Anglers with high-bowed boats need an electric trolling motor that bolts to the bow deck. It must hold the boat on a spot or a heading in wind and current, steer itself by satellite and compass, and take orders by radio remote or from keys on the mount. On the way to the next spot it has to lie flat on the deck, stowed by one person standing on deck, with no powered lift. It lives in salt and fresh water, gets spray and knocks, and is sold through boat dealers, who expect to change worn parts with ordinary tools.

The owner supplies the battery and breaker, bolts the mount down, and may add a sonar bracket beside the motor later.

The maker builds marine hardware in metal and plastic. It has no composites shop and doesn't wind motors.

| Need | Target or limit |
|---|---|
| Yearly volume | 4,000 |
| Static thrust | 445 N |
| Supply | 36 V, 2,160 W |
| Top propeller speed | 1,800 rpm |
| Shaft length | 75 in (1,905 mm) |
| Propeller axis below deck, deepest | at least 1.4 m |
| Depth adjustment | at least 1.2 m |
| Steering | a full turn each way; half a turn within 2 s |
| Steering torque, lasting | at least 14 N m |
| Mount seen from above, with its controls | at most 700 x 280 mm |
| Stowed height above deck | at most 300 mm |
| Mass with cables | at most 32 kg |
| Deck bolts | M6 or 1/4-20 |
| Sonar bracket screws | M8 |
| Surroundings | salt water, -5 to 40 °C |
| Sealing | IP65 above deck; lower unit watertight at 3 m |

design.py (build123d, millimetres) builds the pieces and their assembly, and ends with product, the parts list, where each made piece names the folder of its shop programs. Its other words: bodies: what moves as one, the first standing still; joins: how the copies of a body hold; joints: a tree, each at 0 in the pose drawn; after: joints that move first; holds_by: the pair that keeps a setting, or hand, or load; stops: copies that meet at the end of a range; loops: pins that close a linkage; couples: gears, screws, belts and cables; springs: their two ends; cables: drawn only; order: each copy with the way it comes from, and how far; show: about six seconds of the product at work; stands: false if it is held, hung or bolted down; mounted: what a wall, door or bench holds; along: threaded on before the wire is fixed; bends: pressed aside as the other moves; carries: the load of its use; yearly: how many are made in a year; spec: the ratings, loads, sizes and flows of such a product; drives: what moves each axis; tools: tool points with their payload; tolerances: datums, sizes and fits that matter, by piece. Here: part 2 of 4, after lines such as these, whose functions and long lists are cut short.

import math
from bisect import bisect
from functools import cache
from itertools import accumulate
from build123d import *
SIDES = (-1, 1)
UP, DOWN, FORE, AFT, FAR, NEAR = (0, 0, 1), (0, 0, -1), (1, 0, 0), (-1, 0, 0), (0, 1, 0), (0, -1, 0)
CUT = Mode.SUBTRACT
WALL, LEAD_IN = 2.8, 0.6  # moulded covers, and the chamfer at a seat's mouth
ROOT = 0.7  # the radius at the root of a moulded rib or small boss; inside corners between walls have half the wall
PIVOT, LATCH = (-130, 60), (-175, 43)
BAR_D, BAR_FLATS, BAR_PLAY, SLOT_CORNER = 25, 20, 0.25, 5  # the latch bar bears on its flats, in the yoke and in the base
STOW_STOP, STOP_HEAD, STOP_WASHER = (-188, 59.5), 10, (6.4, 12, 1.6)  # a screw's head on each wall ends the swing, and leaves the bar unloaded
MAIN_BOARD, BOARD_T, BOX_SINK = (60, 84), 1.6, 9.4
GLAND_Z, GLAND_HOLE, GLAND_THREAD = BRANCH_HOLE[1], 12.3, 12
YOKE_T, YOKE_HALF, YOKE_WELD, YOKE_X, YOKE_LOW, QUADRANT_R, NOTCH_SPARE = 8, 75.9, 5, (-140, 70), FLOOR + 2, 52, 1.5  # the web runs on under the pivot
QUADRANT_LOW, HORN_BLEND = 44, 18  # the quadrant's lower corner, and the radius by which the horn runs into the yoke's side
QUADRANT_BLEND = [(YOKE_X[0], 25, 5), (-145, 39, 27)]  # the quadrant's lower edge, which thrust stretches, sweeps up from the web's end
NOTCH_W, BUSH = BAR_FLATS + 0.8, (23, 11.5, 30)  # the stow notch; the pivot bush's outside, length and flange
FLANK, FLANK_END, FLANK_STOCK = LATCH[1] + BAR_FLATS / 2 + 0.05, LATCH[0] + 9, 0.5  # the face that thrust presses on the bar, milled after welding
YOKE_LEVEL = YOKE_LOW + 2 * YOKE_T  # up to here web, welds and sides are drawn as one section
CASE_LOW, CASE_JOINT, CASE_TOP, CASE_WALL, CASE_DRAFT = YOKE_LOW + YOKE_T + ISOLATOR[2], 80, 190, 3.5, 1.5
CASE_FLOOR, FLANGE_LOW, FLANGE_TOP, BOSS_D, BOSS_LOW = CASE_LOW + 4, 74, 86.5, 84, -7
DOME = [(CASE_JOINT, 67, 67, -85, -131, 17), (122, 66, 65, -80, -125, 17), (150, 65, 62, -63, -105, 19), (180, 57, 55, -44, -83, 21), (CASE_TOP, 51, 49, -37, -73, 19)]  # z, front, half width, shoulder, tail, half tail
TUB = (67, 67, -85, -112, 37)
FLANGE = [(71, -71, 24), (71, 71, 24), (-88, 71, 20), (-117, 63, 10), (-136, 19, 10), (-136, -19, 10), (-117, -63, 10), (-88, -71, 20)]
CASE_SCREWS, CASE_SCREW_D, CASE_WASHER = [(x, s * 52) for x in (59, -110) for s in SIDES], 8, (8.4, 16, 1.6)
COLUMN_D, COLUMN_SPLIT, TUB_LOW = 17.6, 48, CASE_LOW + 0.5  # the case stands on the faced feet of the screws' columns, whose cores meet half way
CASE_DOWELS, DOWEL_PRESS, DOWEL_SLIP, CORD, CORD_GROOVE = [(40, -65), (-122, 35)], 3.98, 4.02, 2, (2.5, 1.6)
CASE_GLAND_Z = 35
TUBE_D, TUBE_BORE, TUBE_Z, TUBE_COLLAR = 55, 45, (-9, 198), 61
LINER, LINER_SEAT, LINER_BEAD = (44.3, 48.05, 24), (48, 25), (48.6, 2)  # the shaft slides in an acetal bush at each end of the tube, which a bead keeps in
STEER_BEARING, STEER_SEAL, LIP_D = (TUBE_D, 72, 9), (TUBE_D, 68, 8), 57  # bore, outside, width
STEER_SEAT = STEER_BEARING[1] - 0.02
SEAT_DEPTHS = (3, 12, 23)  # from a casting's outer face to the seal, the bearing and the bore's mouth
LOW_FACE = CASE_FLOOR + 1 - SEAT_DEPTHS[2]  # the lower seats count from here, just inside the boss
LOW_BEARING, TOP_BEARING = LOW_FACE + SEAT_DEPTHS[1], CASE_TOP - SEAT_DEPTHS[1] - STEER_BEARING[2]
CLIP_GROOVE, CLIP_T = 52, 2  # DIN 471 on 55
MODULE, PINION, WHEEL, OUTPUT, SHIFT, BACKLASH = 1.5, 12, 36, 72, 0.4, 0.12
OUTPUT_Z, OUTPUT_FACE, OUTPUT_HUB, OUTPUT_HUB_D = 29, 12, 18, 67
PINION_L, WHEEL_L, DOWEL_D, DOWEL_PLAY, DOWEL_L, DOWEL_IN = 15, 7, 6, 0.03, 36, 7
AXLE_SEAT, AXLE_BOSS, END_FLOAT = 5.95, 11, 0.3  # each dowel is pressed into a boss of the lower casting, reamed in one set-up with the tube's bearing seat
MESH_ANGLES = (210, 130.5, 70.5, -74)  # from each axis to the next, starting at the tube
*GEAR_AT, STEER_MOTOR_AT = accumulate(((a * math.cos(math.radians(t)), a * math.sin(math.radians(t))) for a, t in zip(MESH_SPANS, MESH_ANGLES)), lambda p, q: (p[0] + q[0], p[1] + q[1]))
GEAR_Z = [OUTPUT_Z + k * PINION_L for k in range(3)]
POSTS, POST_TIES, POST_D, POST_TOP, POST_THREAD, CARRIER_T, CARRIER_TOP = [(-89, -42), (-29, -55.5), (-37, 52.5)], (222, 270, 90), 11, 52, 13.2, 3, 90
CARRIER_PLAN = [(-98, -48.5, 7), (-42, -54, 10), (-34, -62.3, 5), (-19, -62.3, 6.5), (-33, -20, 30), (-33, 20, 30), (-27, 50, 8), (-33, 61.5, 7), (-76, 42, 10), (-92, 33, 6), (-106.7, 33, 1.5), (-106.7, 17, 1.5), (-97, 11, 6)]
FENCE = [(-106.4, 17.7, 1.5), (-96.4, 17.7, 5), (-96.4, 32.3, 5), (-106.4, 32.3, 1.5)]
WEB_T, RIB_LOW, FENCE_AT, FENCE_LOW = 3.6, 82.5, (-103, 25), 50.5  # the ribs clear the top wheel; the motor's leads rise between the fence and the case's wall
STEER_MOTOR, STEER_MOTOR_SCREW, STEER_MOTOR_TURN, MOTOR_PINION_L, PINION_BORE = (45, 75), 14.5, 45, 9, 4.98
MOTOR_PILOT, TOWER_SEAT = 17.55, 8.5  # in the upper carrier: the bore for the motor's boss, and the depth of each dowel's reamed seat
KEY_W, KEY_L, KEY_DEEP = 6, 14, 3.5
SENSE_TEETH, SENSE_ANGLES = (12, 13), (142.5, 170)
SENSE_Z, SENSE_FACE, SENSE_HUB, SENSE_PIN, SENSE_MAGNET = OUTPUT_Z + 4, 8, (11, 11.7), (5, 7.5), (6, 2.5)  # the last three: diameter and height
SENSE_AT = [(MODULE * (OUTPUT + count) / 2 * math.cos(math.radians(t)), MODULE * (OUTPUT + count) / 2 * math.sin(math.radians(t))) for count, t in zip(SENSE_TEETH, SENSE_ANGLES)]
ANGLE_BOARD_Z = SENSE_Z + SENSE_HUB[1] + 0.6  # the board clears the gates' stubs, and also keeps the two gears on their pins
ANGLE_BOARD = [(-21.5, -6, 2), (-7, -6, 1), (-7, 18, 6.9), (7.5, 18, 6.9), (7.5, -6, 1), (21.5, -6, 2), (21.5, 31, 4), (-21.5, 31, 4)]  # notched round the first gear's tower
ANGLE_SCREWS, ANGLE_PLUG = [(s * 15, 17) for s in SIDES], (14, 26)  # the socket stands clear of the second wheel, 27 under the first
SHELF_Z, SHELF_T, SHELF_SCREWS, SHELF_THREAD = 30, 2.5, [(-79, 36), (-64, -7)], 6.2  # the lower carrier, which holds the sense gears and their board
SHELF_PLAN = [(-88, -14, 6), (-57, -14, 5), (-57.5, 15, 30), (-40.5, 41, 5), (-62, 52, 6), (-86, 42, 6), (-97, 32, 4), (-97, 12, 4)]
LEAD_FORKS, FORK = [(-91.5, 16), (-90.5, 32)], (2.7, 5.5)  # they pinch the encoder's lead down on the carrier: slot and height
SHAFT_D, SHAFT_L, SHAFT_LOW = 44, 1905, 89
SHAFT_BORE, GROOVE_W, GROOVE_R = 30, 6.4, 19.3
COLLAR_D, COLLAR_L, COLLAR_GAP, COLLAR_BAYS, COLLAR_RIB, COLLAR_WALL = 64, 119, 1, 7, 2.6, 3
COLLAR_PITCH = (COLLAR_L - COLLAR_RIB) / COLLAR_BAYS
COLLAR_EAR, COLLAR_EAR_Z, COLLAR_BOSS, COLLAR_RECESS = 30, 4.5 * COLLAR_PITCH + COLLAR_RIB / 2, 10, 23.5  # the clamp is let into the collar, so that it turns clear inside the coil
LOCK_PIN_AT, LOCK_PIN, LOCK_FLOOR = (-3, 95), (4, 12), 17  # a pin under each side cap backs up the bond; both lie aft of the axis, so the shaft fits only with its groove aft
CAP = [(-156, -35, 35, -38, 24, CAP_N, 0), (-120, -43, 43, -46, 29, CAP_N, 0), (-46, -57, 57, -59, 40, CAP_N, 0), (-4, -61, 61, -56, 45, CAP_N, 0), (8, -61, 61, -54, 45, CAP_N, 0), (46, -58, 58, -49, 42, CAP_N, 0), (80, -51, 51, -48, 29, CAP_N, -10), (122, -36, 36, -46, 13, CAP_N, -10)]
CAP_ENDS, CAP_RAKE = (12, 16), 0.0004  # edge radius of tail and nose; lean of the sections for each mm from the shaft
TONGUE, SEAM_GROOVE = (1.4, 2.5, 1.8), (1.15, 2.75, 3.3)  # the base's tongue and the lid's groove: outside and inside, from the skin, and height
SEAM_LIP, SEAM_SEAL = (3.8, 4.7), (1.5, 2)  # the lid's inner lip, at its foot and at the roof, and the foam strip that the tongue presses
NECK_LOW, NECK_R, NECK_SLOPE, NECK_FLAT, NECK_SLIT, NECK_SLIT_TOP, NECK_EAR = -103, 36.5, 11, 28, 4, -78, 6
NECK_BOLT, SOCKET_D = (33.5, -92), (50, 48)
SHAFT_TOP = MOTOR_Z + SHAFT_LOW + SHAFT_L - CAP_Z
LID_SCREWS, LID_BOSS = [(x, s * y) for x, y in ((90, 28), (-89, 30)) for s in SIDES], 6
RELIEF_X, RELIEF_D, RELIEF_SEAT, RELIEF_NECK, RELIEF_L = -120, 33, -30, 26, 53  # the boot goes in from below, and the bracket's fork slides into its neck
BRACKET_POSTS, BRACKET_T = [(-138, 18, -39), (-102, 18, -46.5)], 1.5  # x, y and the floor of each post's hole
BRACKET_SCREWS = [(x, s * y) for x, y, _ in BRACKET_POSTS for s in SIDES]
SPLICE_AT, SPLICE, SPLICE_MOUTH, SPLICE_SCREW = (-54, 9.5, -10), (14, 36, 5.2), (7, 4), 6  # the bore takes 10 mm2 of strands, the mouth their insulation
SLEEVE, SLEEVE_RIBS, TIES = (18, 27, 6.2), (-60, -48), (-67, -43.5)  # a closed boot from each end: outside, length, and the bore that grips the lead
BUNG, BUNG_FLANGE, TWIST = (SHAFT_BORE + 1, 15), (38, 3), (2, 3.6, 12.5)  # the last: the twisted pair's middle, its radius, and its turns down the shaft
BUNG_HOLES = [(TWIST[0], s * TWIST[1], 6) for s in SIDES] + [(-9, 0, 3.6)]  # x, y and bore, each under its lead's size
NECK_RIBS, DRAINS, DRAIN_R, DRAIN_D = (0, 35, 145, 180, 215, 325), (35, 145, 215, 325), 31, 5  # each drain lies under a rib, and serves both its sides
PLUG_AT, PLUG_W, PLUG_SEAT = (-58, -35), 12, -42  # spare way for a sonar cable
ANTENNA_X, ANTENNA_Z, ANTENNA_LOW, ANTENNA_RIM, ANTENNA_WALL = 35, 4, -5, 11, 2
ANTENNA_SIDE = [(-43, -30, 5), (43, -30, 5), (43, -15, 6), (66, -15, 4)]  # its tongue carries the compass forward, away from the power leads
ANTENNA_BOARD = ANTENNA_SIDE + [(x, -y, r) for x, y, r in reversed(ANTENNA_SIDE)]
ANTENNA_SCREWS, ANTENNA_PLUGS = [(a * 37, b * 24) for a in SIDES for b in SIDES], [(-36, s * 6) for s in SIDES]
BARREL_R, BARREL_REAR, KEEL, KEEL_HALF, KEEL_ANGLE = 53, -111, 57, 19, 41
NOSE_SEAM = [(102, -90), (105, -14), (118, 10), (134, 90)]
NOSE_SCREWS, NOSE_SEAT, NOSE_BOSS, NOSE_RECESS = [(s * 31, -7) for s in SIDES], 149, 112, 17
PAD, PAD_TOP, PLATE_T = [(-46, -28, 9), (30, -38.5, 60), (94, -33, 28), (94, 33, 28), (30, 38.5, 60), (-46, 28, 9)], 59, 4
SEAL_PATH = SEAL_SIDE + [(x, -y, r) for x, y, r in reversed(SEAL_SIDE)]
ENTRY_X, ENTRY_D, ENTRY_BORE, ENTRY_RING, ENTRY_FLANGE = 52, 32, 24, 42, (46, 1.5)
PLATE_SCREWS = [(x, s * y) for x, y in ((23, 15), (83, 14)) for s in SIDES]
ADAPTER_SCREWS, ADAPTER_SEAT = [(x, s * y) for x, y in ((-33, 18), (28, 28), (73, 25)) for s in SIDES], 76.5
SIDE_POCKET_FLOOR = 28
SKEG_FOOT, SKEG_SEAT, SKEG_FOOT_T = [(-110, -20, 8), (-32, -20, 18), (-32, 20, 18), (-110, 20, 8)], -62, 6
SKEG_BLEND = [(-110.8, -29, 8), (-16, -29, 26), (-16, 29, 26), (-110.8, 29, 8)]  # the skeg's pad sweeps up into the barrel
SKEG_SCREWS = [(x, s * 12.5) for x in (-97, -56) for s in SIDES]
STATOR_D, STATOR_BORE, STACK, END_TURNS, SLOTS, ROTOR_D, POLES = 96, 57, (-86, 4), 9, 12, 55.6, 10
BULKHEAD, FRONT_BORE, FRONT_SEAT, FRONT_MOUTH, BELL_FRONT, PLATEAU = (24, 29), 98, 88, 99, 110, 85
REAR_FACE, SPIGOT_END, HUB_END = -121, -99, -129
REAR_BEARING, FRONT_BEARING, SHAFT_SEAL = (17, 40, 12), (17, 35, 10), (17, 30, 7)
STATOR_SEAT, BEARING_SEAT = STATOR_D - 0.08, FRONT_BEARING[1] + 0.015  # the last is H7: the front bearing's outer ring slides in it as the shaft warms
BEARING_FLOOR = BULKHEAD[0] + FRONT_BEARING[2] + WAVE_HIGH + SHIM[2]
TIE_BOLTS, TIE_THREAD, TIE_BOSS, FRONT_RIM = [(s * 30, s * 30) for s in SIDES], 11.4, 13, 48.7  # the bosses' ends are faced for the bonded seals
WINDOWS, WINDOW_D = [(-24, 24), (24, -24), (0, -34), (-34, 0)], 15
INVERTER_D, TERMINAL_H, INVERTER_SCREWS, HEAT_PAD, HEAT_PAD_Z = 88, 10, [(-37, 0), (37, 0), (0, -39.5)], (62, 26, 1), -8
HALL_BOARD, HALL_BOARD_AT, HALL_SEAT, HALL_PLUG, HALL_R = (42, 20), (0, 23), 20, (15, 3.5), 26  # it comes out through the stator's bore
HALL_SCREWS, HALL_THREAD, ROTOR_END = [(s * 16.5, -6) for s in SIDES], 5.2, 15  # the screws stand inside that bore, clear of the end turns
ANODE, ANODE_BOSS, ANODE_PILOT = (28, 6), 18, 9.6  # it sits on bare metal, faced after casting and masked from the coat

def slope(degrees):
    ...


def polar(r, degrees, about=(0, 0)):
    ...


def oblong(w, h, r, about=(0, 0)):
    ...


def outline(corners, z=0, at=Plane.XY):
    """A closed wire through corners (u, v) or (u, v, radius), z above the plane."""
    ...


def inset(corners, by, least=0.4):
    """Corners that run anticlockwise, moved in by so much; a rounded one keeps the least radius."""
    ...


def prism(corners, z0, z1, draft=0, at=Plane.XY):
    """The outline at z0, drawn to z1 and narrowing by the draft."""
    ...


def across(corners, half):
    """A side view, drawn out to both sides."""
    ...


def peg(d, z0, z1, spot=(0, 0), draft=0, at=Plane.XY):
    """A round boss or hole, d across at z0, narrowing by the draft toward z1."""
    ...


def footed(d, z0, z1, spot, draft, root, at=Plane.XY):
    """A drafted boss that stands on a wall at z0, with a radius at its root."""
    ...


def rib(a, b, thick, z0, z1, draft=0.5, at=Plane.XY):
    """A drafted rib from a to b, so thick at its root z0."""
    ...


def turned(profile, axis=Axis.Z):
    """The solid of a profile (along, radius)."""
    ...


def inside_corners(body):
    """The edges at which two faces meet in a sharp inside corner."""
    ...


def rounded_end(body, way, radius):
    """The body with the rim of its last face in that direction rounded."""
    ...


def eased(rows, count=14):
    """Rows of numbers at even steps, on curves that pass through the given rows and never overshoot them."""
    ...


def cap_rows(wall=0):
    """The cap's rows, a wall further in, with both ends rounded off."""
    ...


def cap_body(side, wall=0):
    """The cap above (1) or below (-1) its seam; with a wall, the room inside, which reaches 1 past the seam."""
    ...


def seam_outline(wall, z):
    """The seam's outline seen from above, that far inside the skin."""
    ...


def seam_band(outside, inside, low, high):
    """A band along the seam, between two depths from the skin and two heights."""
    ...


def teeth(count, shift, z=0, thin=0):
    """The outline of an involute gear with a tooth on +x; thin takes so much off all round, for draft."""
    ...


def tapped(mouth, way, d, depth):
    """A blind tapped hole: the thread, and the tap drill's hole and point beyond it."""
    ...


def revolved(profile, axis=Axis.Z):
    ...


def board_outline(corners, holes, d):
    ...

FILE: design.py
# ---------------------------------------------------------------- steering unit

def yoke_side():
    """A side of the yoke above its weld, with the latch's quadrant: a step for the bar when deployed, a notch when stowed, and the horn that ends the swing."""
    low, reach, drop = YOKE_LEVEL, PIVOT[0] - LATCH[0], PIVOT[1] - LATCH[1]
    horn, horn_top = PIVOT[0] + STOW_STOP[1] + STOP_HEAD / 2 - PIVOT[1], PIVOT[1] + PIVOT[0] - STOW_STOP[0] + 6
    step, notch = LATCH[0] + BAR_D / 2 + NOTCH_SPARE, PIVOT[1] + reach - BAR_D / 2 - NOTCH_SPARE
    with BuildSketch() as side:
        with Locations(PIVOT):
            Circle(QUADRANT_R)
        with Locations((horn, PIVOT[1])):
            Rectangle(QUADRANT_R, 3 * QUADRANT_R, align=(Align.MIN, Align.CENTER), mode=CUT)
        add(Face(outline([(YOKE_X[0], low), (YOKE_X[1], low), (YOKE_X[1], 54, 8), (-104, 66, HORN_BLEND), (-104, 108, 10), (-115, horn_top, 5), (horn, horn_top, 1), (horn, PIVOT[1]), (YOKE_X[0], PIVOT[1])])))
        add(Face(outline([(-190, 0), (YOKE_X[0], 0), *QUADRANT_BLEND, (step, QUADRANT_LOW, 3), (step, FLANK - FLANK_STOCK, 4), (-190, FLANK - FLANK_STOCK)])), mode=CUT)
        add(Face(outline([(-190, 0), (0, 0), (0, low), (-190, low)])), mode=CUT)
        add(Face(outline(oblong(NOTCH_W, 40, SLOT_CORNER, (PIVOT[0] - drop, notch + 20)))), mode=CUT)
    return side.sketch


YOKE_WINDOW = BOSS_D + 0.5  # pilots the case's boss


def make_yoke():
    """A web welded between two sides through the full thickness, with a fillet in each inside corner."""
    inner, top = YOKE_HALF - YOKE_T, YOKE_LOW + YOKE_T
    with BuildPart() as yoke:
        add(prism([(-YOKE_HALF, YOKE_LOW), (YOKE_HALF, YOKE_LOW), (YOKE_HALF, YOKE_LEVEL), (inner, YOKE_LEVEL), (inner, top, YOKE_WELD), (-inner, top, YOKE_WELD), (-inner, YOKE_LEVEL), (-YOKE_HALF, YOKE_LEVEL)], *YOKE_X, at=Plane.YZ))
        for y in (YOKE_HALF - YOKE_T, -YOKE_HALF):
            extrude(Plane.XZ.offset(y) * yoke_side(), amount=YOKE_T)
        add(peg(BUSH[0], -90, 90, PIVOT, at=Plane.XZ), mode=CUT)
        add(across([(-190, YOKE_LEVEL), (FLANK_END, YOKE_LEVEL), (FLANK_END, FLANK), (-190, FLANK)], 90), mode=CUT)
        add([peg(YOKE_WINDOW, 0, CASE_LOW)] + [peg(CASE_SCREW_D, 0, CASE_LOW, spot) for spot in CASE_SCREWS], mode=CUT)
    return yoke.part


def case_plan(front, half, shoulder, tail, half_tail):
    nose = min(front, half) - 7
    return [(front, -half, nose), (front, half, nose), (shoulder, half, 20), (tail, half_tail, 12), (tail, -half_tail, 12), (shoulder, -half, 20)]


CORD_PATH = inset(case_plan(*DOME[0][1:]), -0.3)


def cord_groove(path, face):
    """The groove for a cord along that path, under a face that looks up."""
    width, deep = CORD_GROOVE
    return prism(inset(path, -width / 2), face, face - deep) - prism(inset(path, width / 2), face, face - 2 * deep)


def tub_body(wall=0, top=CASE_JOINT):
    low = CASE_FLOOR * wall / CASE_WALL + TUB_LOW * (1 - wall / CASE_WALL)
    levels = [(top, 0), (low + 1.5, 0), (low, 0.8)] if wall else [(top, 0), (low + 3.2, 0), (low, 5.5)]  # clears the yoke's welds
    return Solid.make_loft([outline(inset(case_plan(*TUB), wall + (CASE_JOINT - z) * slope(CASE_DRAFT) + edge), z) for z, edge in levels], ruled=True)


def seats(face, way, stock, lip=0):
    """The lip, seal and bearing bores of a steering casting, from that face inward; the lip's bore begins so far outside it."""
    (to_seal, to_ring, mouth), seal, ring = SEAT_DEPTHS, STEER_SEAL[1] / 2 - stock, STEER_SEAT / 2 - stock
    cored = [(to_seal + stock, seal - 0.3), (to_ring + stock, seal), (to_ring + stock, ring - 0.4), (mouth + 1, ring)]
    bored = [(to_seal, seal), (to_ring - LEAD_IN, seal), (to_ring, seal + LEAD_IN), (to_ring, ring), (mouth - LEAD_IN, ring), (mouth + 1, ring + LEAD_IN + 1)]
    return turned([(face + way * depth, r) for depth, r in [(-lip, 0), (-lip, LIP_D / 2), (to_seal + stock, LIP_D / 2 + 0.2), *(cored if stock else bored), (mouth + 1, 0)]])


def case_gland():
    return Plane((TUB[3] + (CASE_JOINT - CASE_GLAND_Z) * slope(CASE_DRAFT), 0, CASE_GLAND_Z), z_dir=(-1, 0, -slope(CASE_DRAFT)))


def case_bosses():
    """What stands on the lower casting's floor, for the gears' dowels, the upper carrier and the lower one: where, and the diameter and height of its faced top."""
    return [(spot, AXLE_BOSS, z - END_FLOAT) for spot, z in zip(GEAR_AT, GEAR_Z)] + [(spot, POST_D, POST_TOP) for spot in POSTS] + [(spot, 7.5, SHELF_Z) for spot in SHELF_SCREWS]


def boss_cores():
    """The tall bosses are cored from below, up to that height."""
    return [(spot, z - DOWEL_IN - 5.5) for spot, z in zip(GEAR_AT[1:], GEAR_Z[1:])] + [(spot, POST_TOP - POST_THREAD - 6) for spot in POSTS]


def case_threads():
    return [((*spot, POST_TOP), (0, 0, -1), 5, POST_THREAD) for spot in POSTS] + [((*spot, SHELF_Z), (0, 0, -1), 3, SHELF_THREAD) for spot in SHELF_SCREWS]


def axle_seat(spot, z):
    """Reamed to the dowel's foot, with a lead-in; the drill goes a little deeper."""
    r, top, floor = AXLE_SEAT / 2, z - END_FLOAT, z - DOWEL_IN
    return Pos(*spot) * turned([(floor - 1.6, 0), (top, 0), (top, r + 0.4), (top - 0.4, r), (floor, r), (floor, r - 0.1), (floor - 0.6, r - 0.1)])


def lower_casting(stock):
    top = CASE_JOINT + stock
    with BuildPart() as casting:
        add(tub_body(top=top))
        add(prism(FLANGE, top, FLANGE_LOW, 2) if not stock else prism(inset(FLANGE, -stock * slope(2)), top, FLANGE_LOW, 2))
        for spot, inward in zip(CASE_SCREWS, (139, -139, 42, -42)):  # a column for each screw, tied to the wall
            add([peg(COLUMN_D, FLANGE_LOW, CASE_LOW - stock, spot, 0.8), rib(spot, polar(17, inward, spot), 11, FLANGE_LOW, TUB_LOW, 0.8)])
        add(peg(BOSS_D, TUB_LOW, BOSS_LOW, draft=3))
        add(tub_body(CASE_WALL, top), mode=CUT)
        add(peg(82, CASE_FLOOR, LOW_FACE + SEAT_DEPTHS[2], draft=10))
        add([peg(d, top + stock, CASE_FLOOR, spot, -CASE_DRAFT) for spot, d, top in case_bosses()])
        add([rib(spot, polar(16, turn, spot), 5, CASE_FLOOR, POST_TOP - 2, CASE_DRAFT) & tub_body(CASE_WALL / 2) for spot, turn in zip(POSTS, POST_TIES)])
        add([peg(7.4, TUB_LOW, top, spot, 2) for spot, top in boss_cores()], mode=CUT)
        add([peg(lead, top + stock, top - deep, spot, 2) for (spot, _, top), (lead, deep) in zip(case_bosses(), [(4.8, 6)] * len(GEAR_AT) + [(3.9, 13.5)] * len(POSTS))], mode=CUT)  # leads for the drills
        add(seats(LOW_FACE, 1, stock, LOW_FACE - BOSS_LOW), mode=CUT)
        for spot in CASE_SCREWS:
            add([peg(CASE_SCREW_D + 0.6, COLUMN_SPLIT, end, spot, -0.8) for end in (top, CASE_LOW - stock)], mode=CUT)
    return casting.part


def make_lower_housing():
    with BuildPart() as housing:
        add(lower_casting(0))
        add(cord_groove(CORD_PATH, CASE_JOINT), mode=CUT)
        add([peg(DOWEL_PRESS, FLANGE_LOW, CASE_JOINT, spot) for spot in CASE_DOWELS], mode=CUT)
        add([tapped(*thread) for thread in case_threads()] + [axle_seat(spot, z) for spot, z in zip(GEAR_AT, GEAR_Z)], mode=CUT)
        add(peg(GLAND_HOLE, -CASE_WALL - 1, 1, at=case_gland()), mode=CUT)
    return housing.part


@cache
def dome_body(wall=0):
    rows = [(z - wall * (z - CASE_JOINT) / (CASE_TOP - CASE_JOINT) - (z == CASE_JOINT) * bool(wall), *plan) for z, *plan in DOME]
    return Solid.make_loft([outline(inset(case_plan(*plan), wall), z) for z, *plan in eased(rows, 20)])


def upper_casting(stock):
    low = CASE_JOINT - stock
    with BuildPart() as casting:
        add(dome_body())
        add(prism(inset(FLANGE, -stock * slope(2)), low, FLANGE_TOP, 2))
        add(dome_body(CASE_WALL), mode=CUT)
        add(peg(81.5, CASE_TOP - 2, CASE_TOP - SEAT_DEPTHS[2], draft=2))
        add(seats(CASE_TOP, -1, stock), mode=CUT)
        add([peg(CASE_SCREW_D + 1, FLANGE_TOP, low, spot, -2) for spot in CASE_SCREWS], mode=CUT)
    return casting.part


def dowel_slot(width):
    """The second dowel's slot, which points at the first dowel."""
    (x0, y0), (x1, y1) = CASE_DOWELS
    with BuildSketch() as slot:
        with Locations((x1, y1)):
            SlotCenterToCenter(0.8, width, math.degrees(math.atan2(y1 - y0, x1 - x0)))
    return slot.sketch


def make_upper_housing():
    with BuildPart() as housing:
        add(upper_casting(0))
        add(peg(DOWEL_SLIP, CASE_JOINT, FLANGE_TOP, CASE_DOWELS[0]), mode=CUT)
        extrude(Plane.XY.offset(CASE_JOINT) * dowel_slot(DOWEL_SLIP), amount=FLANGE_TOP - CASE_JOINT, mode=CUT)
    return housing.part


def keyed_circle(d, width, reach):
    """A circle with a slot of that width on its -x side, cut in to the radius reach."""
    with BuildSketch() as section:
        Circle(d / 2)
        with Locations((-reach, 0)):
            Rectangle(10, width, align=(Align.MAX, Align.CENTER), mode=CUT)
    return section.sketch


TUBE_RIB = (GROOVE_W - 0.3, GROOVE_R + 0.3)
TUBE_GROOVES = (OUTPUT_Z + OUTPUT_HUB, TOP_BEARING - CLIP_T - 0.15)
KEY_Z = OUTPUT_Z + OUTPUT_HUB / 2


def tube_profile():
    r, seat = TUBE_D / 2, LOW_BEARING + STEER_BEARING[2]
    grooves = [p for z in TUBE_GROOVES for p in ((z, r), (z, CLIP_GROOVE / 2), (z + CLIP_T + 0.15, CLIP_GROOVE / 2), (z + CLIP_T + 0.15, r))]
    return [(TUBE_Z[0], 0), (TUBE_Z[0], r - 0.7), (TUBE_Z[0] + 2, r), (seat, r), (seat, TUBE_COLLAR / 2), (OUTPUT_Z, TUBE_COLLAR / 2), (OUTPUT_Z, r), *grooves, (TUBE_Z[1] - 2, r), (TUBE_Z[1], r - 0.7), (TUBE_Z[1], 0)]


def liner_seat(end, way):
    """A bush's seat, from that end of the tube inward: lead-in, bore, the groove for its bead, and a lead-in on to the rib."""
    r, deep, bead, width = LINER_SEAT[0] / 2, LINER_SEAT[1], LINER_BEAD[0] / 2 + 0.1, LINER_BEAD[1] + 0.2
    return [(end + way * depth, radius) for depth, radius in ((0, 0), (0, r + LEAD_IN), (LEAD_IN, r), (deep - width, r), (deep - width, bead), (deep, bead), (deep, TUBE_BORE / 2 + 0.3), (deep + 4, TUBE_BORE / 2 - 3.7), (deep + 4, 0))]


def make_steering_tube():
    with BuildPart() as sleeve:
        add(turned(tube_profile()))
        with BuildSketch(Plane.XY.offset(TUBE_Z[0])):  # the rib drives the shaft by its groove
            add(keyed_circle(TUBE_BORE, *TUBE_RIB))
        extrude(amount=TUBE_Z[1] - TUBE_Z[0], mode=CUT)
        add([turned(liner_seat(z, -s)) for z, s in zip(TUBE_Z, SIDES)], mode=CUT)
        with BuildSketch(Plane.YZ.offset(KEY_DEEP - TUBE_D / 2)):  # DIN 6885 key seat
            with Locations((0, KEY_Z)):
                SlotOverall(KEY_L, KEY_W, rotation=90)
        extrude(amount=-KEY_W, mode=CUT)
    return sleeve.part


def make_tube_liner():
    bore, r, length, bead, width = LINER[0] / 2, LINER[1] / 2, LINER[2], LINER_BEAD[0] / 2, LINER_BEAD[1]
    return revolved([(0, bore), (length - 1.5, bore), (length, bore + 0.8), (length, r), (width, r), (width, bead), (width - 0.5, bead), (0, r - 0.3)])


OUTPUT_BORE = TUBE_D + 0.05
OUTPUT_KEYWAY = oblong(2 * (KEY_W - KEY_DEEP + 0.3), KEY_W, 0, (-TUBE_D / 2, 0))


def make_output_gear():
    with BuildPart() as gear:
        with BuildSketch():
            add(Face(teeth(OUTPUT, -SHIFT)))
        extrude(amount=OUTPUT_FACE)
        add(peg(OUTPUT_HUB_D, OUTPUT_FACE, OUTPUT_HUB))
        add([peg(OUTPUT_BORE, 0, OUTPUT_HUB), peg(OUTPUT_BORE + 2 * LEAD_IN, 0, 1, draft=45), prism(OUTPUT_KEYWAY, 0, OUTPUT_HUB)], mode=CUT)
    return gear.part


GEAR_BORE = 10  # H7, the standard seat of an ISO 2795 bush
GEAR_BUSH = (DOWEL_D, GEAR_BORE + 0.03, 10)  # bore, once it is pressed in on a sizing mandrel; outside; length


def make_compound_gear():
    with BuildPart() as gear:
        with BuildSketch():
            add(Face(teeth(PINION, SHIFT)))
        extrude(amount=PINION_L)
        with BuildSketch(Plane.XY.offset(PINION_L)):
            add(Face(teeth(WHEEL, -SHIFT)))
        extrude(amount=WHEEL_L)
        add([peg(GEAR_BORE, 0, PINION_L + WHEEL_L), peg(GEAR_BORE + 1.1, 0, 0.4, draft=45), peg(GEAR_BORE + 1.1, PINION_L + WHEEL_L, PINION_L + WHEEL_L - 0.4, draft=45)], mode=CUT)
    return gear.part


def make_gear_dowel():
    r = (DOWEL_D - DOWEL_PLAY) / 2
    return revolved([(0, 0), (DOWEL_L, 0), (DOWEL_L, r - 0.5), (DOWEL_L - 0.5, r), (0.5, r), (0, r - 0.5)])


def make_motor_pinion():
    with BuildPart() as pinion:
        with BuildSketch():
            add(Face(teeth(PINION, SHIFT)))
            Circle(PINION_BORE / 2, mode=CUT)
        extrude(amount=MOTOR_PINION_L)
    return pinion.part


def sense_hollow(count):
    """The cored ring between a sense gear's hub and its rim."""
    root = MODULE * (count / 2 - 1.25 + SHIFT)
    return peg(2 * root - 3.4, 0, SENSE_FACE - 2, draft=1) - peg(SENSE_PIN[0] + 3.4, 0, SENSE_FACE, draft=-1)


def sense_gear(count):
    (hub, top), (magnet_d, magnet_h) = SENSE_HUB, SENSE_MAGNET
    with BuildPart() as gear:
        with BuildSketch():
            add(Face(teeth(count, SHIFT)))
        extrude(amount=SENSE_FACE)
        add(peg(hub, SENSE_FACE, top, draft=1))
        add([peg(SENSE_PIN[0] + 0.25, 0, SENSE_FACE), peg(SENSE_PIN[0] + 1.2, 0, 0.6, draft=45), peg(magnet_d - 0.1, top, top - magnet_h), sense_hollow(count)], mode=CUT)
    return gear.part


def make_small_sense_gear():
    return sense_gear(SENSE_TEETH[0])

def make_large_sense_gear():
    return sense_gear(SENSE_TEETH[1])


def carrier_towers():
    """Each dowel's tower under the upper carrier: where, and its faced tip."""
    return [(spot, z + PINION_L + WHEEL_L + END_FLOAT) for spot, z in zip(GEAR_AT, GEAR_Z)]


def carrier_casting(stock):
    under, (first, second, third) = CARRIER_TOP - CARRIER_T, GEAR_AT
    with BuildPart() as casting:
        add(prism(CARRIER_PLAN, CARRIER_TOP, under, 2))
        add([peg(AXLE_BOSS, tip - stock, under, spot, -1.2) for spot, tip in carrier_towers()] + [peg(POST_D - 0.5, POST_TOP - stock, under, spot, -1) for spot in POSTS])
        add([rib(first, post, WEB_T + 0.8, under, POST_TOP + 2, 1) for post in POSTS[:2]] + [rib(second, POSTS[0], WEB_T, under, carrier_towers()[1][1] + 2, 1.5)])
        add([rib(a, b, WEB_T, under, RIB_LOW, 2.5) for a, b in ((second, third), (third, POSTS[2]), (first, (-36, -8)), ((-36, -9), (POSTS[2][0] + 1, POSTS[2][1])))])
        add(prism(FENCE, under, FENCE_LOW, 0.8))
        add(prism(oblong(20, 7, 3.4, (FENCE_AT[0] - 6.7, FENCE_AT[1])), CARRIER_TOP, FENCE_LOW, -0.8), mode=CUT)
        add([peg(6.6, tip + TOWER_SEAT, CARRIER_TOP, spot, -1.5) for spot, tip in carrier_towers()[:2]], mode=CUT)
        add([peg(4.8, tip - stock, min(tip + TOWER_SEAT + 1, CARRIER_TOP), spot, -2) for spot, tip in carrier_towers()], mode=CUT)
        add([peg(5.5, CARRIER_TOP, POST_TOP - stock, spot, -1.1) for spot in POSTS], mode=CUT)
        add([peg(MOTOR_PILOT - 0.8, CARRIER_TOP, under, STEER_MOTOR_AT, -3)] + [peg(4.5, CARRIER_TOP, under, spot, -3) for spot in motor_screws()], mode=CUT)
    return casting.part


def motor_screws():
    return [polar(s * STEER_MOTOR_SCREW, STEER_MOTOR_TURN, STEER_MOTOR_AT) for s in SIDES]


def angle_board_plane():
    """Its x axis runs through the two sense gears' axes."""
    small, large = (Vector(*spot, ANGLE_BOARD_Z) for spot in SENSE_AT)
    return Plane((small + large) / 2, x_dir=small - large, z_dir=(0, 0, 1))


def angle_screws():
    return [tuple(angle_board_plane().from_local_coords(spot))[:2] for spot in ANGLE_SCREWS]


def make_lower_carrier():
    """Located by the bosses of two dowels, and screwed down on two low ones."""
    face, (pin, high), (slot, tall) = SHELF_Z + SHELF_T, SENSE_PIN, FORK
    with BuildPart() as carrier:
        add(prism(SHELF_PLAN, SHELF_Z, face))
        add([peg(9, SENSE_Z, face, spot) for spot in SENSE_AT] + [Pos(*spot, SENSE_Z) * turned([(0, 0), (high, 0), (high, pin / 2 - 0.5), (high - 0.5, pin / 2), (0, pin / 2)]) for spot in SENSE_AT])
        add([peg(5.4, ANGLE_BOARD_Z, face, spot, -1) for spot in angle_screws()])
        add([prism(oblong(2.2, 5, 0.5, (x + s * (slot / 2 + 1.1), y)), face, face + tall, 0.6) for x, y in LEAD_FORKS for s in SIDES])
        add([peg(d, SHELF_Z, top, spot, 1) for spot, d, top in carrier_hollows()] + [peg(1.8, ANGLE_BOARD_Z, ANGLE_BOARD_Z - 6.5, spot) for spot in angle_screws()], mode=CUT)
        for spot, z, play in zip(GEAR_AT[1:], GEAR_Z[1:], (0.6, 0.2)):
            add(peg(AXLE_BOSS + 2 * (z - SHELF_Z) * slope(CASE_DRAFT) + play, SHELF_Z, face, spot, CASE_DRAFT), mode=CUT)
        add([peg(3.4, SHELF_Z, face, spot) for spot in SHELF_SCREWS], mode=CUT)
    return carrier.part


def carrier_hollows():
    """The cores under the encoder's pins and posts: where, how wide and how high."""
    return [(spot, 2.2, SENSE_Z + 3) for spot in SENSE_AT] + [(spot, 2.2, ANGLE_BOARD_Z - 8.5) for spot in angle_screws()]


def make_upper_carrier():
    with BuildPart() as carrier:
        add(carrier_casting(0))
        for spot, tip in carrier_towers():
            add([peg(DOWEL_D, tip, CARRIER_TOP, spot), peg(DOWEL_D + 2 * LEAD_IN, tip, tip + 1, spot, 45)], mode=CUT)
        add(peg(MOTOR_PILOT, CARRIER_TOP - CARRIER_T, CARRIER_TOP, STEER_MOTOR_AT), mode=CUT)
    return carrier.part


def make_angle_board():
    return board_outline(ANGLE_BOARD, ANGLE_SCREWS, 2.4)


def meshing_turn(angle, before, wheel, count):
    """The turn at which a gear of count teeth meshes with a wheel that has the turn before, and sees it at that angle."""
    return angle + 180 + ((angle - before) * wheel / 360 + 0.5) * 360 / count


def gear_turns():
    """The turn of each compound gear, and of the motor's pinion."""
    turns = [0]
    for angle, wheel in zip(MESH_ANGLES, (OUTPUT, WHEEL, WHEEL, WHEEL)):
        turns.append(meshing_turn(angle, turns[-1], wheel, PINION))
    return turns[1:]


# ---------------------------------------------------------------- shaft, collar and cap

def lock_holes(d, floor):
    """For the two pins that lock the shaft in its adapter."""
    return [peg(d, s * floor, s * (SIDE_POCKET_FLOOR + 1), LOCK_PIN_AT, at=Plane.XZ) for s in SIDES]


def shaft():
    """Pultruded with its groove, so that the glass runs unbroken from end to end."""
    with BuildPart() as part:
        with BuildSketch(Plane.XY.offset(SHAFT_LOW)):
            add(keyed_circle(SHAFT_D, GROOVE_W, GROOVE_R))
            Circle(SHAFT_BORE / 2, mode=CUT)
        extrude(amount=SHAFT_L)
        add(lock_holes(LOCK_PIN[0] + 0.2, LOCK_FLOOR), mode=CUT)  # blind, so the bore stays dry
    return part.part


def collar_recesses():
    """Room for the cam and the screw's head."""
    return [rounded_end(prism(oblong(30, COLLAR_PITCH - COLLAR_RIB, 2, (s * (COLLAR_RECESS + 15), COLLAR_EAR_Z)), COLLAR_BOSS, COLLAR_D / 2, -1, Plane.YZ), AFT, 0.5) for s in SIDES]


def make_collar_half():
    slab = lambda z0, z1: prism([(-50, z0), (50, z0), (50, z1), (-50, z1)], COLLAR_GAP, 40, 0.55, Plane.YZ)
    walls = [prism(oblong(35, COLLAR_PITCH, 0, (s * (COLLAR_RECESS + 15), COLLAR_EAR_Z)), COLLAR_BOSS - COLLAR_WALL, COLLAR_D / 2, -1, Plane.YZ) for s in SIDES]  # round the recesses
    screws = [(s * COLLAR_EAR, COLLAR_EAR_Z) for s in SIDES]
    with BuildPart() as half:
        add(peg(COLLAR_D, 0, COLLAR_L) & slab(0, COLLAR_L))
        add([prism(oblong(11, 36, 3, (s * (COLLAR_EAR + 2.5), COLLAR_EAR_Z)), COLLAR_GAP, COLLAR_GAP + 4, 2, Plane.YZ) for s in SIDES])  # an ear for each screw
        for k in range(COLLAR_BAYS):  # ribs grip the shaft
            add((peg(COLLAR_D - 2 * COLLAR_WALL, 0, COLLAR_L) & slab(COLLAR_RIB + k * COLLAR_PITCH, (k + 1) * COLLAR_PITCH)) - walls, mode=CUT)
        fillet(inside_corners(half.part), COLLAR_WALL / 2)
        add([peg(15, COLLAR_GAP, COLLAR_BOSS, spot, 1, Plane.YZ) - peg(COLLAR_D - COLLAR_WALL, 0, COLLAR_L) for spot in screws])
        add([peg(10.6, COLLAR_GAP, COLLAR_BOSS, spot, -1, Plane.YZ) for spot in screws])
        add(collar_recesses() + [peg(5.7, COLLAR_GAP, COLLAR_BOSS, spot, 0.55, Plane.YZ) for spot in screws], mode=CUT)
        add(prism([polar(4.75, turn, (COLLAR_EAR, COLLAR_EAR_Z)) for turn in range(0, 360, 60)], COLLAR_BOSS - 4.7, COLLAR_BOSS, -1, Plane.YZ), mode=CUT)  # traps a nut
        add(peg(SHAFT_D, 0, COLLAR_L), mode=CUT)
    return half.part


def neck_body(wall=0):
    return peg(2 * (NECK_R + wall * slope(NECK_SLOPE) - wall), NECK_LOW + wall, -38, draft=-NECK_SLOPE)


def neck_reliefs(grow=0):
    """Flats for the clamp bolts' heads and nuts; grown, the walls behind them."""
    inner = -1 if grow else NECK_EAR
    boxes = [sorted((a * inner, a * 50)) + sorted((b * (NECK_FLAT - grow), b * 55)) for a in SIDES for b in SIDES]
    blocks = [prism([(x0, y0), (x1, y0), (x1, y1), (x0, y1)], NECK_LOW, NECK_SLIT_TOP + grow, 0.6) for x0, x1, y0, y1 in boxes]
    return blocks if grow else [block.fillet(ROOT, block.edges() - block.edges().group_by(Axis.Z)[0]) for block in blocks]


SOCKET_DRAFT = math.degrees(math.atan((SOCKET_D[0] - SOCKET_D[1]) / 2 / (SHAFT_TOP - NECK_LOW)))


def socket(grow=0):
    return rounded_end(peg(SOCKET_D[0] + 2 * grow, NECK_LOW, SHAFT_TOP + grow, draft=SOCKET_DRAFT), UP, WALL / 2 + grow)


def rim_gusset(x, s, reach):
    """A rib on the base's wall at x, which stands so far in from the skin at the seam."""
    row = min(cap_rows(), key=lambda row: abs(row[0] - x))
    return rib((x, s * (row[2] - reach)), (x, s * 66), 1.9, -50, row[7] - 5)


def cap_fittings():
    """Towers and seats inside the cap's base."""
    x, y, z = SPLICE_AT
    fittings = [peg(11.6, LID_BOSS, -62, spot, -0.6) for spot in LID_SCREWS] + [peg(6.6, RELIEF_SEAT, -62, spot, -0.6) for spot in BRACKET_SCREWS]
    fittings += [peg(RELIEF_D + 4.6, RELIEF_SEAT, -62, (RELIEF_X, 0), -1), prism(oblong(PLUG_W + 4.4, PLUG_W + 4.4, 3, PLUG_AT), PLUG_SEAT, -62, -1)]
    return fittings + [rib((at, -y - 12), (at, y + 12), 2.4, -62, z + 4) for at in SLEEVE_RIBS]


def cap_ribs():
    """Thin ribs and pads on the floor of the base's nose, and gussets under its rim."""
    ribs = [rib((at, -reach), (at, reach), 1.7, -52, -41) for at, reach in ((56, 32), (74, 32), (87, 19), (100, 19))] + [rib((54, at), (106, at), 1.7, -52, -41.5) for at in (-16, 0, 16)]
    ribs += [peg(8, -44, -50, (65.5, s * 8), -2) for s in SIDES]
    ribs += [rim_gusset(at, s, 7) for at in (-128, -76, 72, 104) for s in SIDES]
    return ribs + [rim_gusset(at, s, 11) for at in range(-27, 46, 9) for s in SIDES]


def cap_drains():
    return [peg(DRAIN_D, NECK_LOW, NECK_LOW + WALL + 2, polar(DRAIN_R, turn), 1) for turn in DRAINS]


def make_cap_base():
    x, y, z = SPLICE_AT
    with BuildPart() as base:
        add([cap_body(-1), neck_body()])
        fillet(inside_corners(base.part), WALL / 2)
        add([cap_body(-1, WALL), neck_body(WALL) - neck_reliefs(WALL)], mode=CUT)
        fillet(inside_corners(base.part).filter_by_position(Axis.Z, NECK_LOW, SHAFT_TOP), WALL / 2)
        inside = cap_body(-1, WALL / 2) + prism(oblong(200, 80, 0), -20, 20)
        add([fitting & inside for fitting in cap_fittings()])
        fillet(inside_corners(base.part).filter_by_position(Axis.X, CAP[0][0] + CAP_ENDS[0], CAP[-1][0] - CAP_ENDS[1]), WALL / 2)
        add([fitting & inside for fitting in cap_ribs()])
        add(seam_band(*TONGUE[:2], -0.6, TONGUE[2]))
        add(rounded_end(footed(SOCKET_D[0] + 2 * WALL - 2 * WALL * slope(SOCKET_DRAFT), NECK_LOW + WALL, SHAFT_TOP + WALL, (0, 0), SOCKET_DRAFT, WALL / 2), UP, 1.5 * WALL))
        add([rib(polar(26, turn), polar(46, turn), 2, NECK_LOW + 1, -64) & neck_body(WALL / 2) for turn in NECK_RIBS])
        add(peg(BUNG_FLANGE[0] + 4.4, SHAFT_TOP + WALL, SHAFT_TOP + WALL + 2, draft=1) - peg(BUNG_FLANGE[0] + 1, SHAFT_TOP + WALL, SHAFT_TOP + WALL + 2, draft=-1))
        add([socket(), peg(SHAFT_BORE + 3, SHAFT_TOP, SHAFT_TOP + WALL), *neck_reliefs()], mode=CUT)
        add(cap_drains(), mode=CUT)
        add(rib((-SOCKET_D[1] / 2 - 1, 0), (-GROOVE_R - 0.4, 0), GROOVE_W - 0.4, SHAFT_TOP, SHAFT_TOP - 4))  # lines the cap up by the shaft's groove
        add(rib((0, -50), (0, 50), NECK_SLIT, NECK_LOW, NECK_SLIT_TOP), mode=CUT)
        add([peg(4.5, -10, 10, (s * NECK_BOLT[0], NECK_BOLT[1]), at=Plane.YZ) for s in SIDES], mode=CUT)
        add([peg(7.2, LID_BOSS - 2.5, -64, spot, -0.6) for spot in LID_SCREWS] + [peg(3.8, LID_BOSS - 3, LID_BOSS, spot) for spot in LID_SCREWS], mode=CUT)
        add([peg(2.85, RELIEF_SEAT, floor, (x, s * y), 0.55) for x, y, floor in BRACKET_POSTS for s in SIDES], mode=CUT)
        add([peg(RELIEF_D - 0.6, RELIEF_SEAT, -64, (RELIEF_X, 0), -1), prism(oblong(PLUG_W, PLUG_W, 1.5, PLUG_AT), PLUG_SEAT, -64, -0.6)], mode=CUT)
        add([prism(oblong(SLEEVE[0] - 0.4, 40, SLEEVE[0] / 2 - 0.3, (s * y, z + 20 - SLEEVE[0] / 2)), SLEEVE_RIBS[0] - 2, SLEEVE_RIBS[1] + 2, at=Plane.YZ) for s in SIDES], mode=CUT)
    return base.part


def make_cap_lid():
    with BuildPart() as lid:
        add(cap_body(1))
        add(cap_body(1, WALL) & Solid.make_loft([seam_outline(wall, z) for wall, z in zip(SEAM_LIP, (-15, 50))], ruled=True), mode=CUT)
        add(seam_band(*SEAM_GROOVE[:2], -2, SEAM_GROOVE[2]), mode=CUT)
        for spots, foot, relief in ((LID_SCREWS, LID_BOSS, 0.8), ([(ANTENNA_X + x, y) for x, y in ANTENNA_SCREWS], ANTENNA_Z + BOARD_T, 6.5)):
            add([peg(6.8, foot, 50, spot, -0.6) & cap_body(1, WALL / 2) for spot in spots])
            add([peg(2.85, foot + relief, 50, spot, 0.55) & cap_body(1, WALL + 0.3) for spot in spots] + [peg(3.9, foot, foot + relief, spot, 1) for spot in spots], mode=CUT)
    return lid.part


def wedge_drains():
    """The drains' sheltered way out, under the cap's neck."""
    return [rib(polar(DRAIN_R - DRAIN_D / 2, turn), polar(40, turn), DRAIN_D, NECK_LOW, NECK_LOW - 2, 5) for turn in DRAINS]


def make_wedge():
    bore, top = SHAFT_D / 2 - 0.04, SHAFT_TOP - 6
    narrow = SOCKET_D[0] / 2 - (SOCKET_D[0] - SOCKET_D[1]) / 2 * (top - NECK_LOW) / (SHAFT_TOP - NECK_LOW)
    with BuildPart() as wedge:
        add(turned([(NECK_LOW - 20, bore), (top, bore), (top, narrow + 0.2), (NECK_LOW, SOCKET_D[0] / 2 + 0.2), (NECK_LOW, 36), (NECK_LOW - 5, 35, 1), (NECK_LOW - 6, 28, 1), (NECK_LOW - 20, 25.5, 1)]))
        add(rib((-bore - 0.5, 0), (0.1 - GROOVE_R, 0), GROOVE_W + 0.2, NECK_LOW - 20, top, 0))  # stops up the shaft's groove
        add(wedge_drains(), mode=CUT)
    return wedge.part


def make_shaft_bung():
    (d, length), (flange, thick) = BUNG, BUNG_FLANGE
    with BuildPart() as bung:
        add(turned([(-length, 0), (thick, 0), (thick, flange / 2 - 0.2), (0, flange / 2), (0, d / 2), (2 - length, d / 2 - 0.15), (-length, d / 2 - 1.5)]))
        add([peg(bore, -length, thick, (x, y)) for x, y, bore in BUNG_HOLES], mode=CUT)
    return bung.part


def make_square_plug():
    with BuildPart() as plug:
        add(prism(oblong(PLUG_W + 4, PLUG_W + 4, 3), 0, 2))
        add(prism(oblong(PLUG_W + 0.5, PLUG_W + 0.5, 1.7), 0, -9))
        add(prism(oblong(PLUG_W - 5, PLUG_W - 5, 1), 2, -6.5, 2), mode=CUT)
    return plug.part


def make_cable_bracket():
    with BuildPart() as plate:
        with BuildSketch():
            add(Face(outline(oblong(48, 47, 5, (RELIEF_X, 0)))))
            with Locations((RELIEF_X - 20, 0)):
                SlotCenterToCenter(40, RELIEF_NECK, mode=CUT)
            with Locations(*BRACKET_SCREWS):
                Circle(2, mode=CUT)
        extrude(amount=BRACKET_T)
    return plate.part


def splice_profile():
    r, half, bore, mouth, deep = SPLICE[0] / 2, SPLICE[1] / 2, SPLICE[2] / 2, SPLICE_MOUTH[0] / 2, SPLICE_MOUTH[1]
    end = [(half - deep - (mouth - bore) * slope(20), bore), (half - deep, mouth), (half, mouth), (half, r - 0.8), (half - 0.8, r)]
    return end + [(-x, radius) for x, radius in reversed(end)]


def make_power_connector():
    with BuildPart() as connector:
        add(turned(splice_profile(), Axis.X))
        add([peg(5, 0, SPLICE[0], (s * SPLICE_SCREW, 0)) for s in SIDES], mode=CUT)
    return connector.part


def make_connector_sleeve():
    r, length, lead, bore, end = SLEEVE[0] / 2, SLEEVE[1], SLEEVE[2] / 2, SPLICE[0] / 2 - 0.2, SPLICE[1] / 2
    return revolved([(0, bore), (end, bore), (end, lead), (length, lead), (length, lead + 1.4), (end + 2, lead + 2.4), (end + 2, r - 0.2, 1.5), (0, r)], Axis.X)


def antenna_box_body(wall=0):
    return prism(inset(ANTENNA_BOARD, wall - 4), ANTENNA_RIM, ANTENNA_LOW + wall, 1)


def antenna_notch():
    return prism(oblong(12, 16, 0, (ANTENNA_SIDE[0][0] - 4, 0)), ANTENNA_RIM, ANTENNA_Z + 1, 4)


def make_antenna_box():
    with BuildPart() as box:
        add(rounded_end(antenna_box_body(), DOWN, 1.5 * ANTENNA_WALL))
        add([antenna_box_body(ANTENNA_WALL), antenna_notch()], mode=CUT)
        add([peg(7.5, ANTENNA_LOW + 1, ANTENNA_Z, spot, 1) for spot in ANTENNA_SCREWS])
        fillet(inside_corners(box.part), ANTENNA_WALL / 2)
        add([peg(3.8, ANTENNA_LOW, ANTENNA_Z, spot, -1) for spot in ANTENNA_SCREWS], mode=CUT)
    return box.part


def make_antenna_board():
    return board_outline(ANTENNA_BOARD, ANTENNA_SCREWS, 3.8)


# ---------------------------------------------------------------- lower unit

def hull_section(x, r, keel, bilge=0):
    """The barrel's outline at x: a circle with a flat keel below two creases. At the barrel's size, the keel's corners have the radius bilge."""
    y, z = polar(r, -KEEL_ANGLE)
    flat, bilge = KEEL_HALF * r / BARREL_R, bilge * r / BARREL_R
    keel_line = outline([(-y, z), (-flat, -keel, bilge), (flat, -keel, bilge), (y, z)], x, Plane.YZ).edges()[:-1]
    return Wire([Edge.make_three_point_arc((x, y, z), (x, 0, r), (x, -y, z)), *keel_line])


def ahead_of_seam(gap=0):
    return across([(x + gap, z) for x, z in reversed(NOSE_SEAM)] + [(300, -90), (300, 90)], 100)


def housing_cores(stock):
    """The rooms behind and ahead of the bulkhead, with the draft and stock that boring takes out."""
    rear, front, bearing = BARREL_REAR - stock, NOSE_SEAM[-1][0], BEARING_FLOOR
    cone = lambda d, x0, x1, draft=1: peg(d, x0, x1, draft=draft, at=Plane.YZ)
    bored = lambda d, mouth, floor: cone(d - 2 * stock, mouth, floor - math.copysign(stock, floor - mouth), 0.6 if stock else 0)
    behind = cone(91.5, STACK[1] - 1, BULKHEAD[0], 0.6) - [peg(6.4 - 2 * stock * slope(3), HALL_SEAT - stock, BULKHEAD[0], spot, -3, Plane.YZ) for spot in hall_screws()]
    ahead = cone(95, FRONT_SEAT + 1, BULKHEAD[1]) - cone(45, BULKHEAD[1], bearing + 3, 3)
    behind += [bored(STATOR_SEAT, rear, STACK[1]), bored(BEARING_SEAT, BULKHEAD[0], bearing), cone(26, bearing - 1, bearing + 3, 2)]
    return behind, ahead + [bored(FRONT_BORE, FRONT_MOUTH, FRONT_SEAT), cone(FRONT_BORE + 1.6, FRONT_MOUTH, front, -0.7)]


def hall_screws():
    return [(HALL_BOARD_AT[0] + y, HALL_BOARD_AT[1] + z) for y, z in HALL_SCREWS]


def bulkhead_holes():
    """Cored ways for the motor's leads and the through bolts."""
    return [peg(d, *BULKHEAD, spot, 2, Plane.YZ) for d, spots in ((WINDOW_D, WINDOWS), (5.9, TIE_BOLTS)) for spot in spots]


def housing_casting(stock):
    with BuildPart() as casting:
        add(Solid.extrude(Face(hull_section(BARREL_REAR - stock, BARREL_R, KEEL)), (260, 0, 0)))
        add(ahead_of_seam(), mode=CUT)
        add(prism(inset(PAD, stock * slope(3)), PAD_TOP + stock, 30, -3))
        add(Solid.make_loft([outline(SKEG_BLEND, -40), outline(SKEG_FOOT, SKEG_SEAT)] + [outline(inset(SKEG_FOOT, stock * slope(8)), SKEG_SEAT - stock)] * bool(stock), ruled=True))
        add(list(housing_cores(stock)), mode=CUT)
        add(bulkhead_holes(), mode=CUT)
        add(peg(ENTRY_D - 2 * stock, PAD_TOP + stock, 40, (ENTRY_X, 0), 1 if stock else 0), mode=CUT)
    return casting.part


def housing_threads():
    """The motor housing's blind threads: (mouth, direction, size, depth)."""
    threads = [((x, y, PAD_TOP), (0, 0, -1), 5, 8.8) for x, y in ADAPTER_SCREWS] + [((x, y, PAD_TOP), (0, 0, -1), 5, 7.4) for x, y in PLATE_SCREWS]
    return threads + [((x, y, SKEG_SEAT), (0, 0, 1), 5, 10.8) for x, y in SKEG_SCREWS] + [((HALL_SEAT, *spot), (1, 0, 0), 3, HALL_THREAD) for spot in hall_screws()]


def make_motor_housing():
    with BuildPart() as housing:
        add(housing_casting(0))
        add([tapped(*thread) for thread in housing_threads()], mode=CUT)
        add(cord_groove(SEAL_PATH, PAD_TOP), mode=CUT)
        add([peg(d + 2 * LEAD_IN, x, x + way, draft=45, at=Plane.YZ) for d, x, way in ((STATOR_SEAT, BARREL_REAR, 1), (BEARING_SEAT, BULKHEAD[0], 1), (FRONT_BORE, FRONT_MOUTH, -1))], mode=CUT)
        add(peg(ENTRY_D + 2 * LEAD_IN, PAD_TOP, PAD_TOP - 1, (ENTRY_X, 0), 45), mode=CUT)
    return housing.part


O_GROOVE = (2.7, 1.55)  # width and depth for a 2 mm cord
REAR_GROOVE, FRONT_GROOVE = BARREL_REAR + 3.5, FRONT_SEAT + 3
REAR_CLIP = (42.5, 1.85)  # DIN 472 on 40
REAR_HUB_END, FRONT_LAND, ANODE_SEAT = SPIGOT_END + 5, FRONT_SEAT + 9, 104
REAR_SPIGOT, FRONT_SPIGOT = STATOR_SEAT / 2 - 0.02, FRONT_BORE / 2 - 0.03


def rear_bell_bore():
    seal, ring = SHAFT_SEAL[1] / 2, REAR_BEARING[1] / 2
    return [(HUB_END, 0), (REAR_HUB_END, 0), (REAR_HUB_END, ring + 0.5), (REAR_HUB_END - 0.5, ring), (SPIGOT_END + REAR_CLIP[1], ring), (SPIGOT_END + REAR_CLIP[1], REAR_CLIP[0] / 2), (SPIGOT_END, REAR_CLIP[0] / 2), (SPIGOT_END, ring),
            (BARREL_REAR, ring), (BARREL_REAR, seal + 0.5), (BARREL_REAR - 1, seal), (HUB_END + 2, seal), (HUB_END + 2, 10), (HUB_END, 10)]


def spigot(r, start, end, groove):
    """A bell's turned outside, from its shoulder to its chamfered end, with the O-ring's groove."""
    way = math.copysign(1, end - start)
    sides = sorted((groove, groove + O_GROOVE[0]), reverse=way < 0)
    return [(start, r), (sides[0], r), (sides[0], r - O_GROOVE[1]), (sides[1], r - O_GROOVE[1]), (sides[1], r), (end - way * 1.2, r), (end, r - 0.6)]


def rear_bell_casting(stock):
    r = REAR_SPIGOT
    outside = [(BARREL_REAR + stock, BARREL_R), (BARREL_REAR + stock, r + stock + 0.4), (SPIGOT_END + stock, r + stock)] if stock else [(BARREL_REAR, BARREL_R), *spigot(r, BARREL_REAR, SPIGOT_END, REAR_GROOVE)]
    with BuildPart() as bell:
        add(turned([(HUB_END, 0), (REAR_HUB_END + stock, 0), (REAR_HUB_END + stock, 24.5), (BARREL_REAR, 25.3, 1.5), (BARREL_REAR, 42, 1.5), (SPIGOT_END + stock, 42.6), *outside[::-1],
                    (REAR_FACE, BARREL_R - 0.4), (REAR_FACE, 49.4), (BARREL_REAR - 4, 49, 1.5), (BARREL_REAR - 4, 20.5, 1.5), (HUB_END, 19.7, 1)], Axis.X))
        add([peg(10, BARREL_REAR, SPIGOT_END + stock, spot, 2, Plane.YZ) & peg(90, BARREL_REAR, 0, at=Plane.YZ) for spot in TIE_BOLTS] + [peg(10, BARREL_REAR - 2, REAR_FACE + 3, spot, 2, Plane.YZ) for spot in TIE_BOLTS])
        add([rib(polar(23, turn), polar(44, turn), 3.6, BARREL_REAR - 1, SPIGOT_END - 4, 2, Plane.YZ) for turn in range(0, 360, 90)])
        add([peg(3.6, SPIGOT_END + stock, SPIGOT_END - 6, spot, 2, Plane.YZ) for spot in TIE_BOLTS], mode=CUT)  # leads for the tap drill
        cored = [(HUB_END, 0), (REAR_HUB_END + stock, 0), (REAR_HUB_END + stock, 19), (BARREL_REAR + stock, 18.6), (BARREL_REAR + stock, 14), (HUB_END + 2 + stock, 13.6), (HUB_END + 2 + stock, 9), (HUB_END, 8.9)]
        add(turned(cored if stock else rear_bell_bore(), Axis.X), mode=CUT)
    return bell.part


def make_rear_bell():
    with BuildPart() as bell:
        add(rear_bell_casting(0))
        add([tapped((SPIGOT_END, *spot), (-1, 0, 0), 5, TIE_THREAD) for spot in TIE_BOLTS], mode=CUT)
    return bell.part

def front_bell_casting(stock):
    r, rim = FRONT_SPIGOT, FRONT_SEAT - stock
    outside = [(FRONT_LAND, r + stock), (rim, r + stock + 0.3), (rim, 44.5), (FRONT_SEAT, 44)] if stock else spigot(r, FRONT_LAND, FRONT_SEAT, FRONT_GROOVE)
    with BuildPart() as bell:
        add(turned([(FRONT_SEAT + 4, 0), (FRONT_SEAT + 4, 43.5, 1.5), (ANODE_SEAT, 44.2), (ANODE_SEAT, FRONT_RIM - 0.2), (FRONT_LAND, FRONT_RIM), *outside, (FRONT_SEAT, 0)], Axis.X))
        add(prism(oblong(HEAT_PAD[0] + 1, HEAT_PAD[1] + 1, 3, (0, HEAT_PAD_Z)), FRONT_SEAT, PLATEAU + HEAT_PAD[2] - 0.2, 5, Plane.YZ))  # the inverter's cold plate
        add([peg(7.4, FRONT_SEAT, PLATEAU, spot, 3, Plane.YZ) for spot in INVERTER_SCREWS] + [peg(8.6, FRONT_SEAT + 3, FRONT_SEAT + 8, spot, 3, Plane.YZ) for spot in INVERTER_SCREWS])
        within = turned([(FRONT_SEAT, 0), (NOSE_BOSS, 0), (NOSE_BOSS, FRONT_RIM - 0.35), (FRONT_LAND - 2, FRONT_RIM - 0.1), (FRONT_LAND - 2, 46), (FRONT_SEAT, 46)], Axis.X)  # clear of the O-ring's groove
        add([peg(TIE_BOSS, FRONT_SEAT + 3, BELL_FRONT + stock, spot, 1.5, Plane.YZ) & within for spot in TIE_BOLTS] + [peg(11, FRONT_SEAT + 3, NOSE_BOSS, spot, 1.5, Plane.YZ) for spot in NOSE_SCREWS])
        add([peg(ANODE_BOSS, FRONT_SEAT + 3, ANODE_SEAT + stock, draft=2, at=Plane.YZ), peg(ANODE_PILOT, ANODE_SEAT, ANODE_SEAT + ANODE[1] - 0.5, draft=1.5, at=Plane.YZ)])
        add([rib(polar(5, turn), polar(45, turn), 3.6, FRONT_SEAT + 3, FRONT_SEAT + 12, 2, Plane.YZ) for turn in (90, 135, 315)])
        add([peg(3.8, face, face - deep, spot, 1.5, Plane.YZ) for face, spots, deep in ((BELL_FRONT + stock, TIE_BOLTS, 14), (NOSE_BOSS, NOSE_SCREWS, 12)) for spot in spots], mode=CUT)  # cored for the drills
        add([peg(6, PLATEAU, FRONT_SEAT + 3, spot, 8, Plane.YZ) for spot in NOSE_SCREWS], mode=CUT)
        add([peg(7, PLATEAU, FRONT_SEAT + 3.5, draft=8, at=Plane.YZ), peg(2.8, ANODE_SEAT + ANODE[1], ANODE_SEAT, draft=2, at=Plane.YZ)], mode=CUT)  # core the anode's boss from both ends
    return bell.part


def front_bell_threads():
    return [((PLATEAU, *spot), (1, 0, 0), 3, 7.2) for spot in INVERTER_SCREWS] + [((NOSE_BOSS, *spot), (-1, 0, 0), 5, 14.3) for spot in NOSE_SCREWS] + [((ANODE_SEAT + ANODE[1] - 0.5, 0, 0), (-1, 0, 0), 4, 11.5)]


def make_front_bell():
    with BuildPart() as bell:
        add(front_bell_casting(0))
        add([tapped(*thread) for thread in front_bell_threads()] + [peg(5.5, FRONT_SEAT, BELL_FRONT, spot, at=Plane.YZ) for spot in TIE_BOLTS], mode=CUT)
    return bell.part


SHAFT_CLIP = (16.2, 1.1)  # DIN 471 on 17
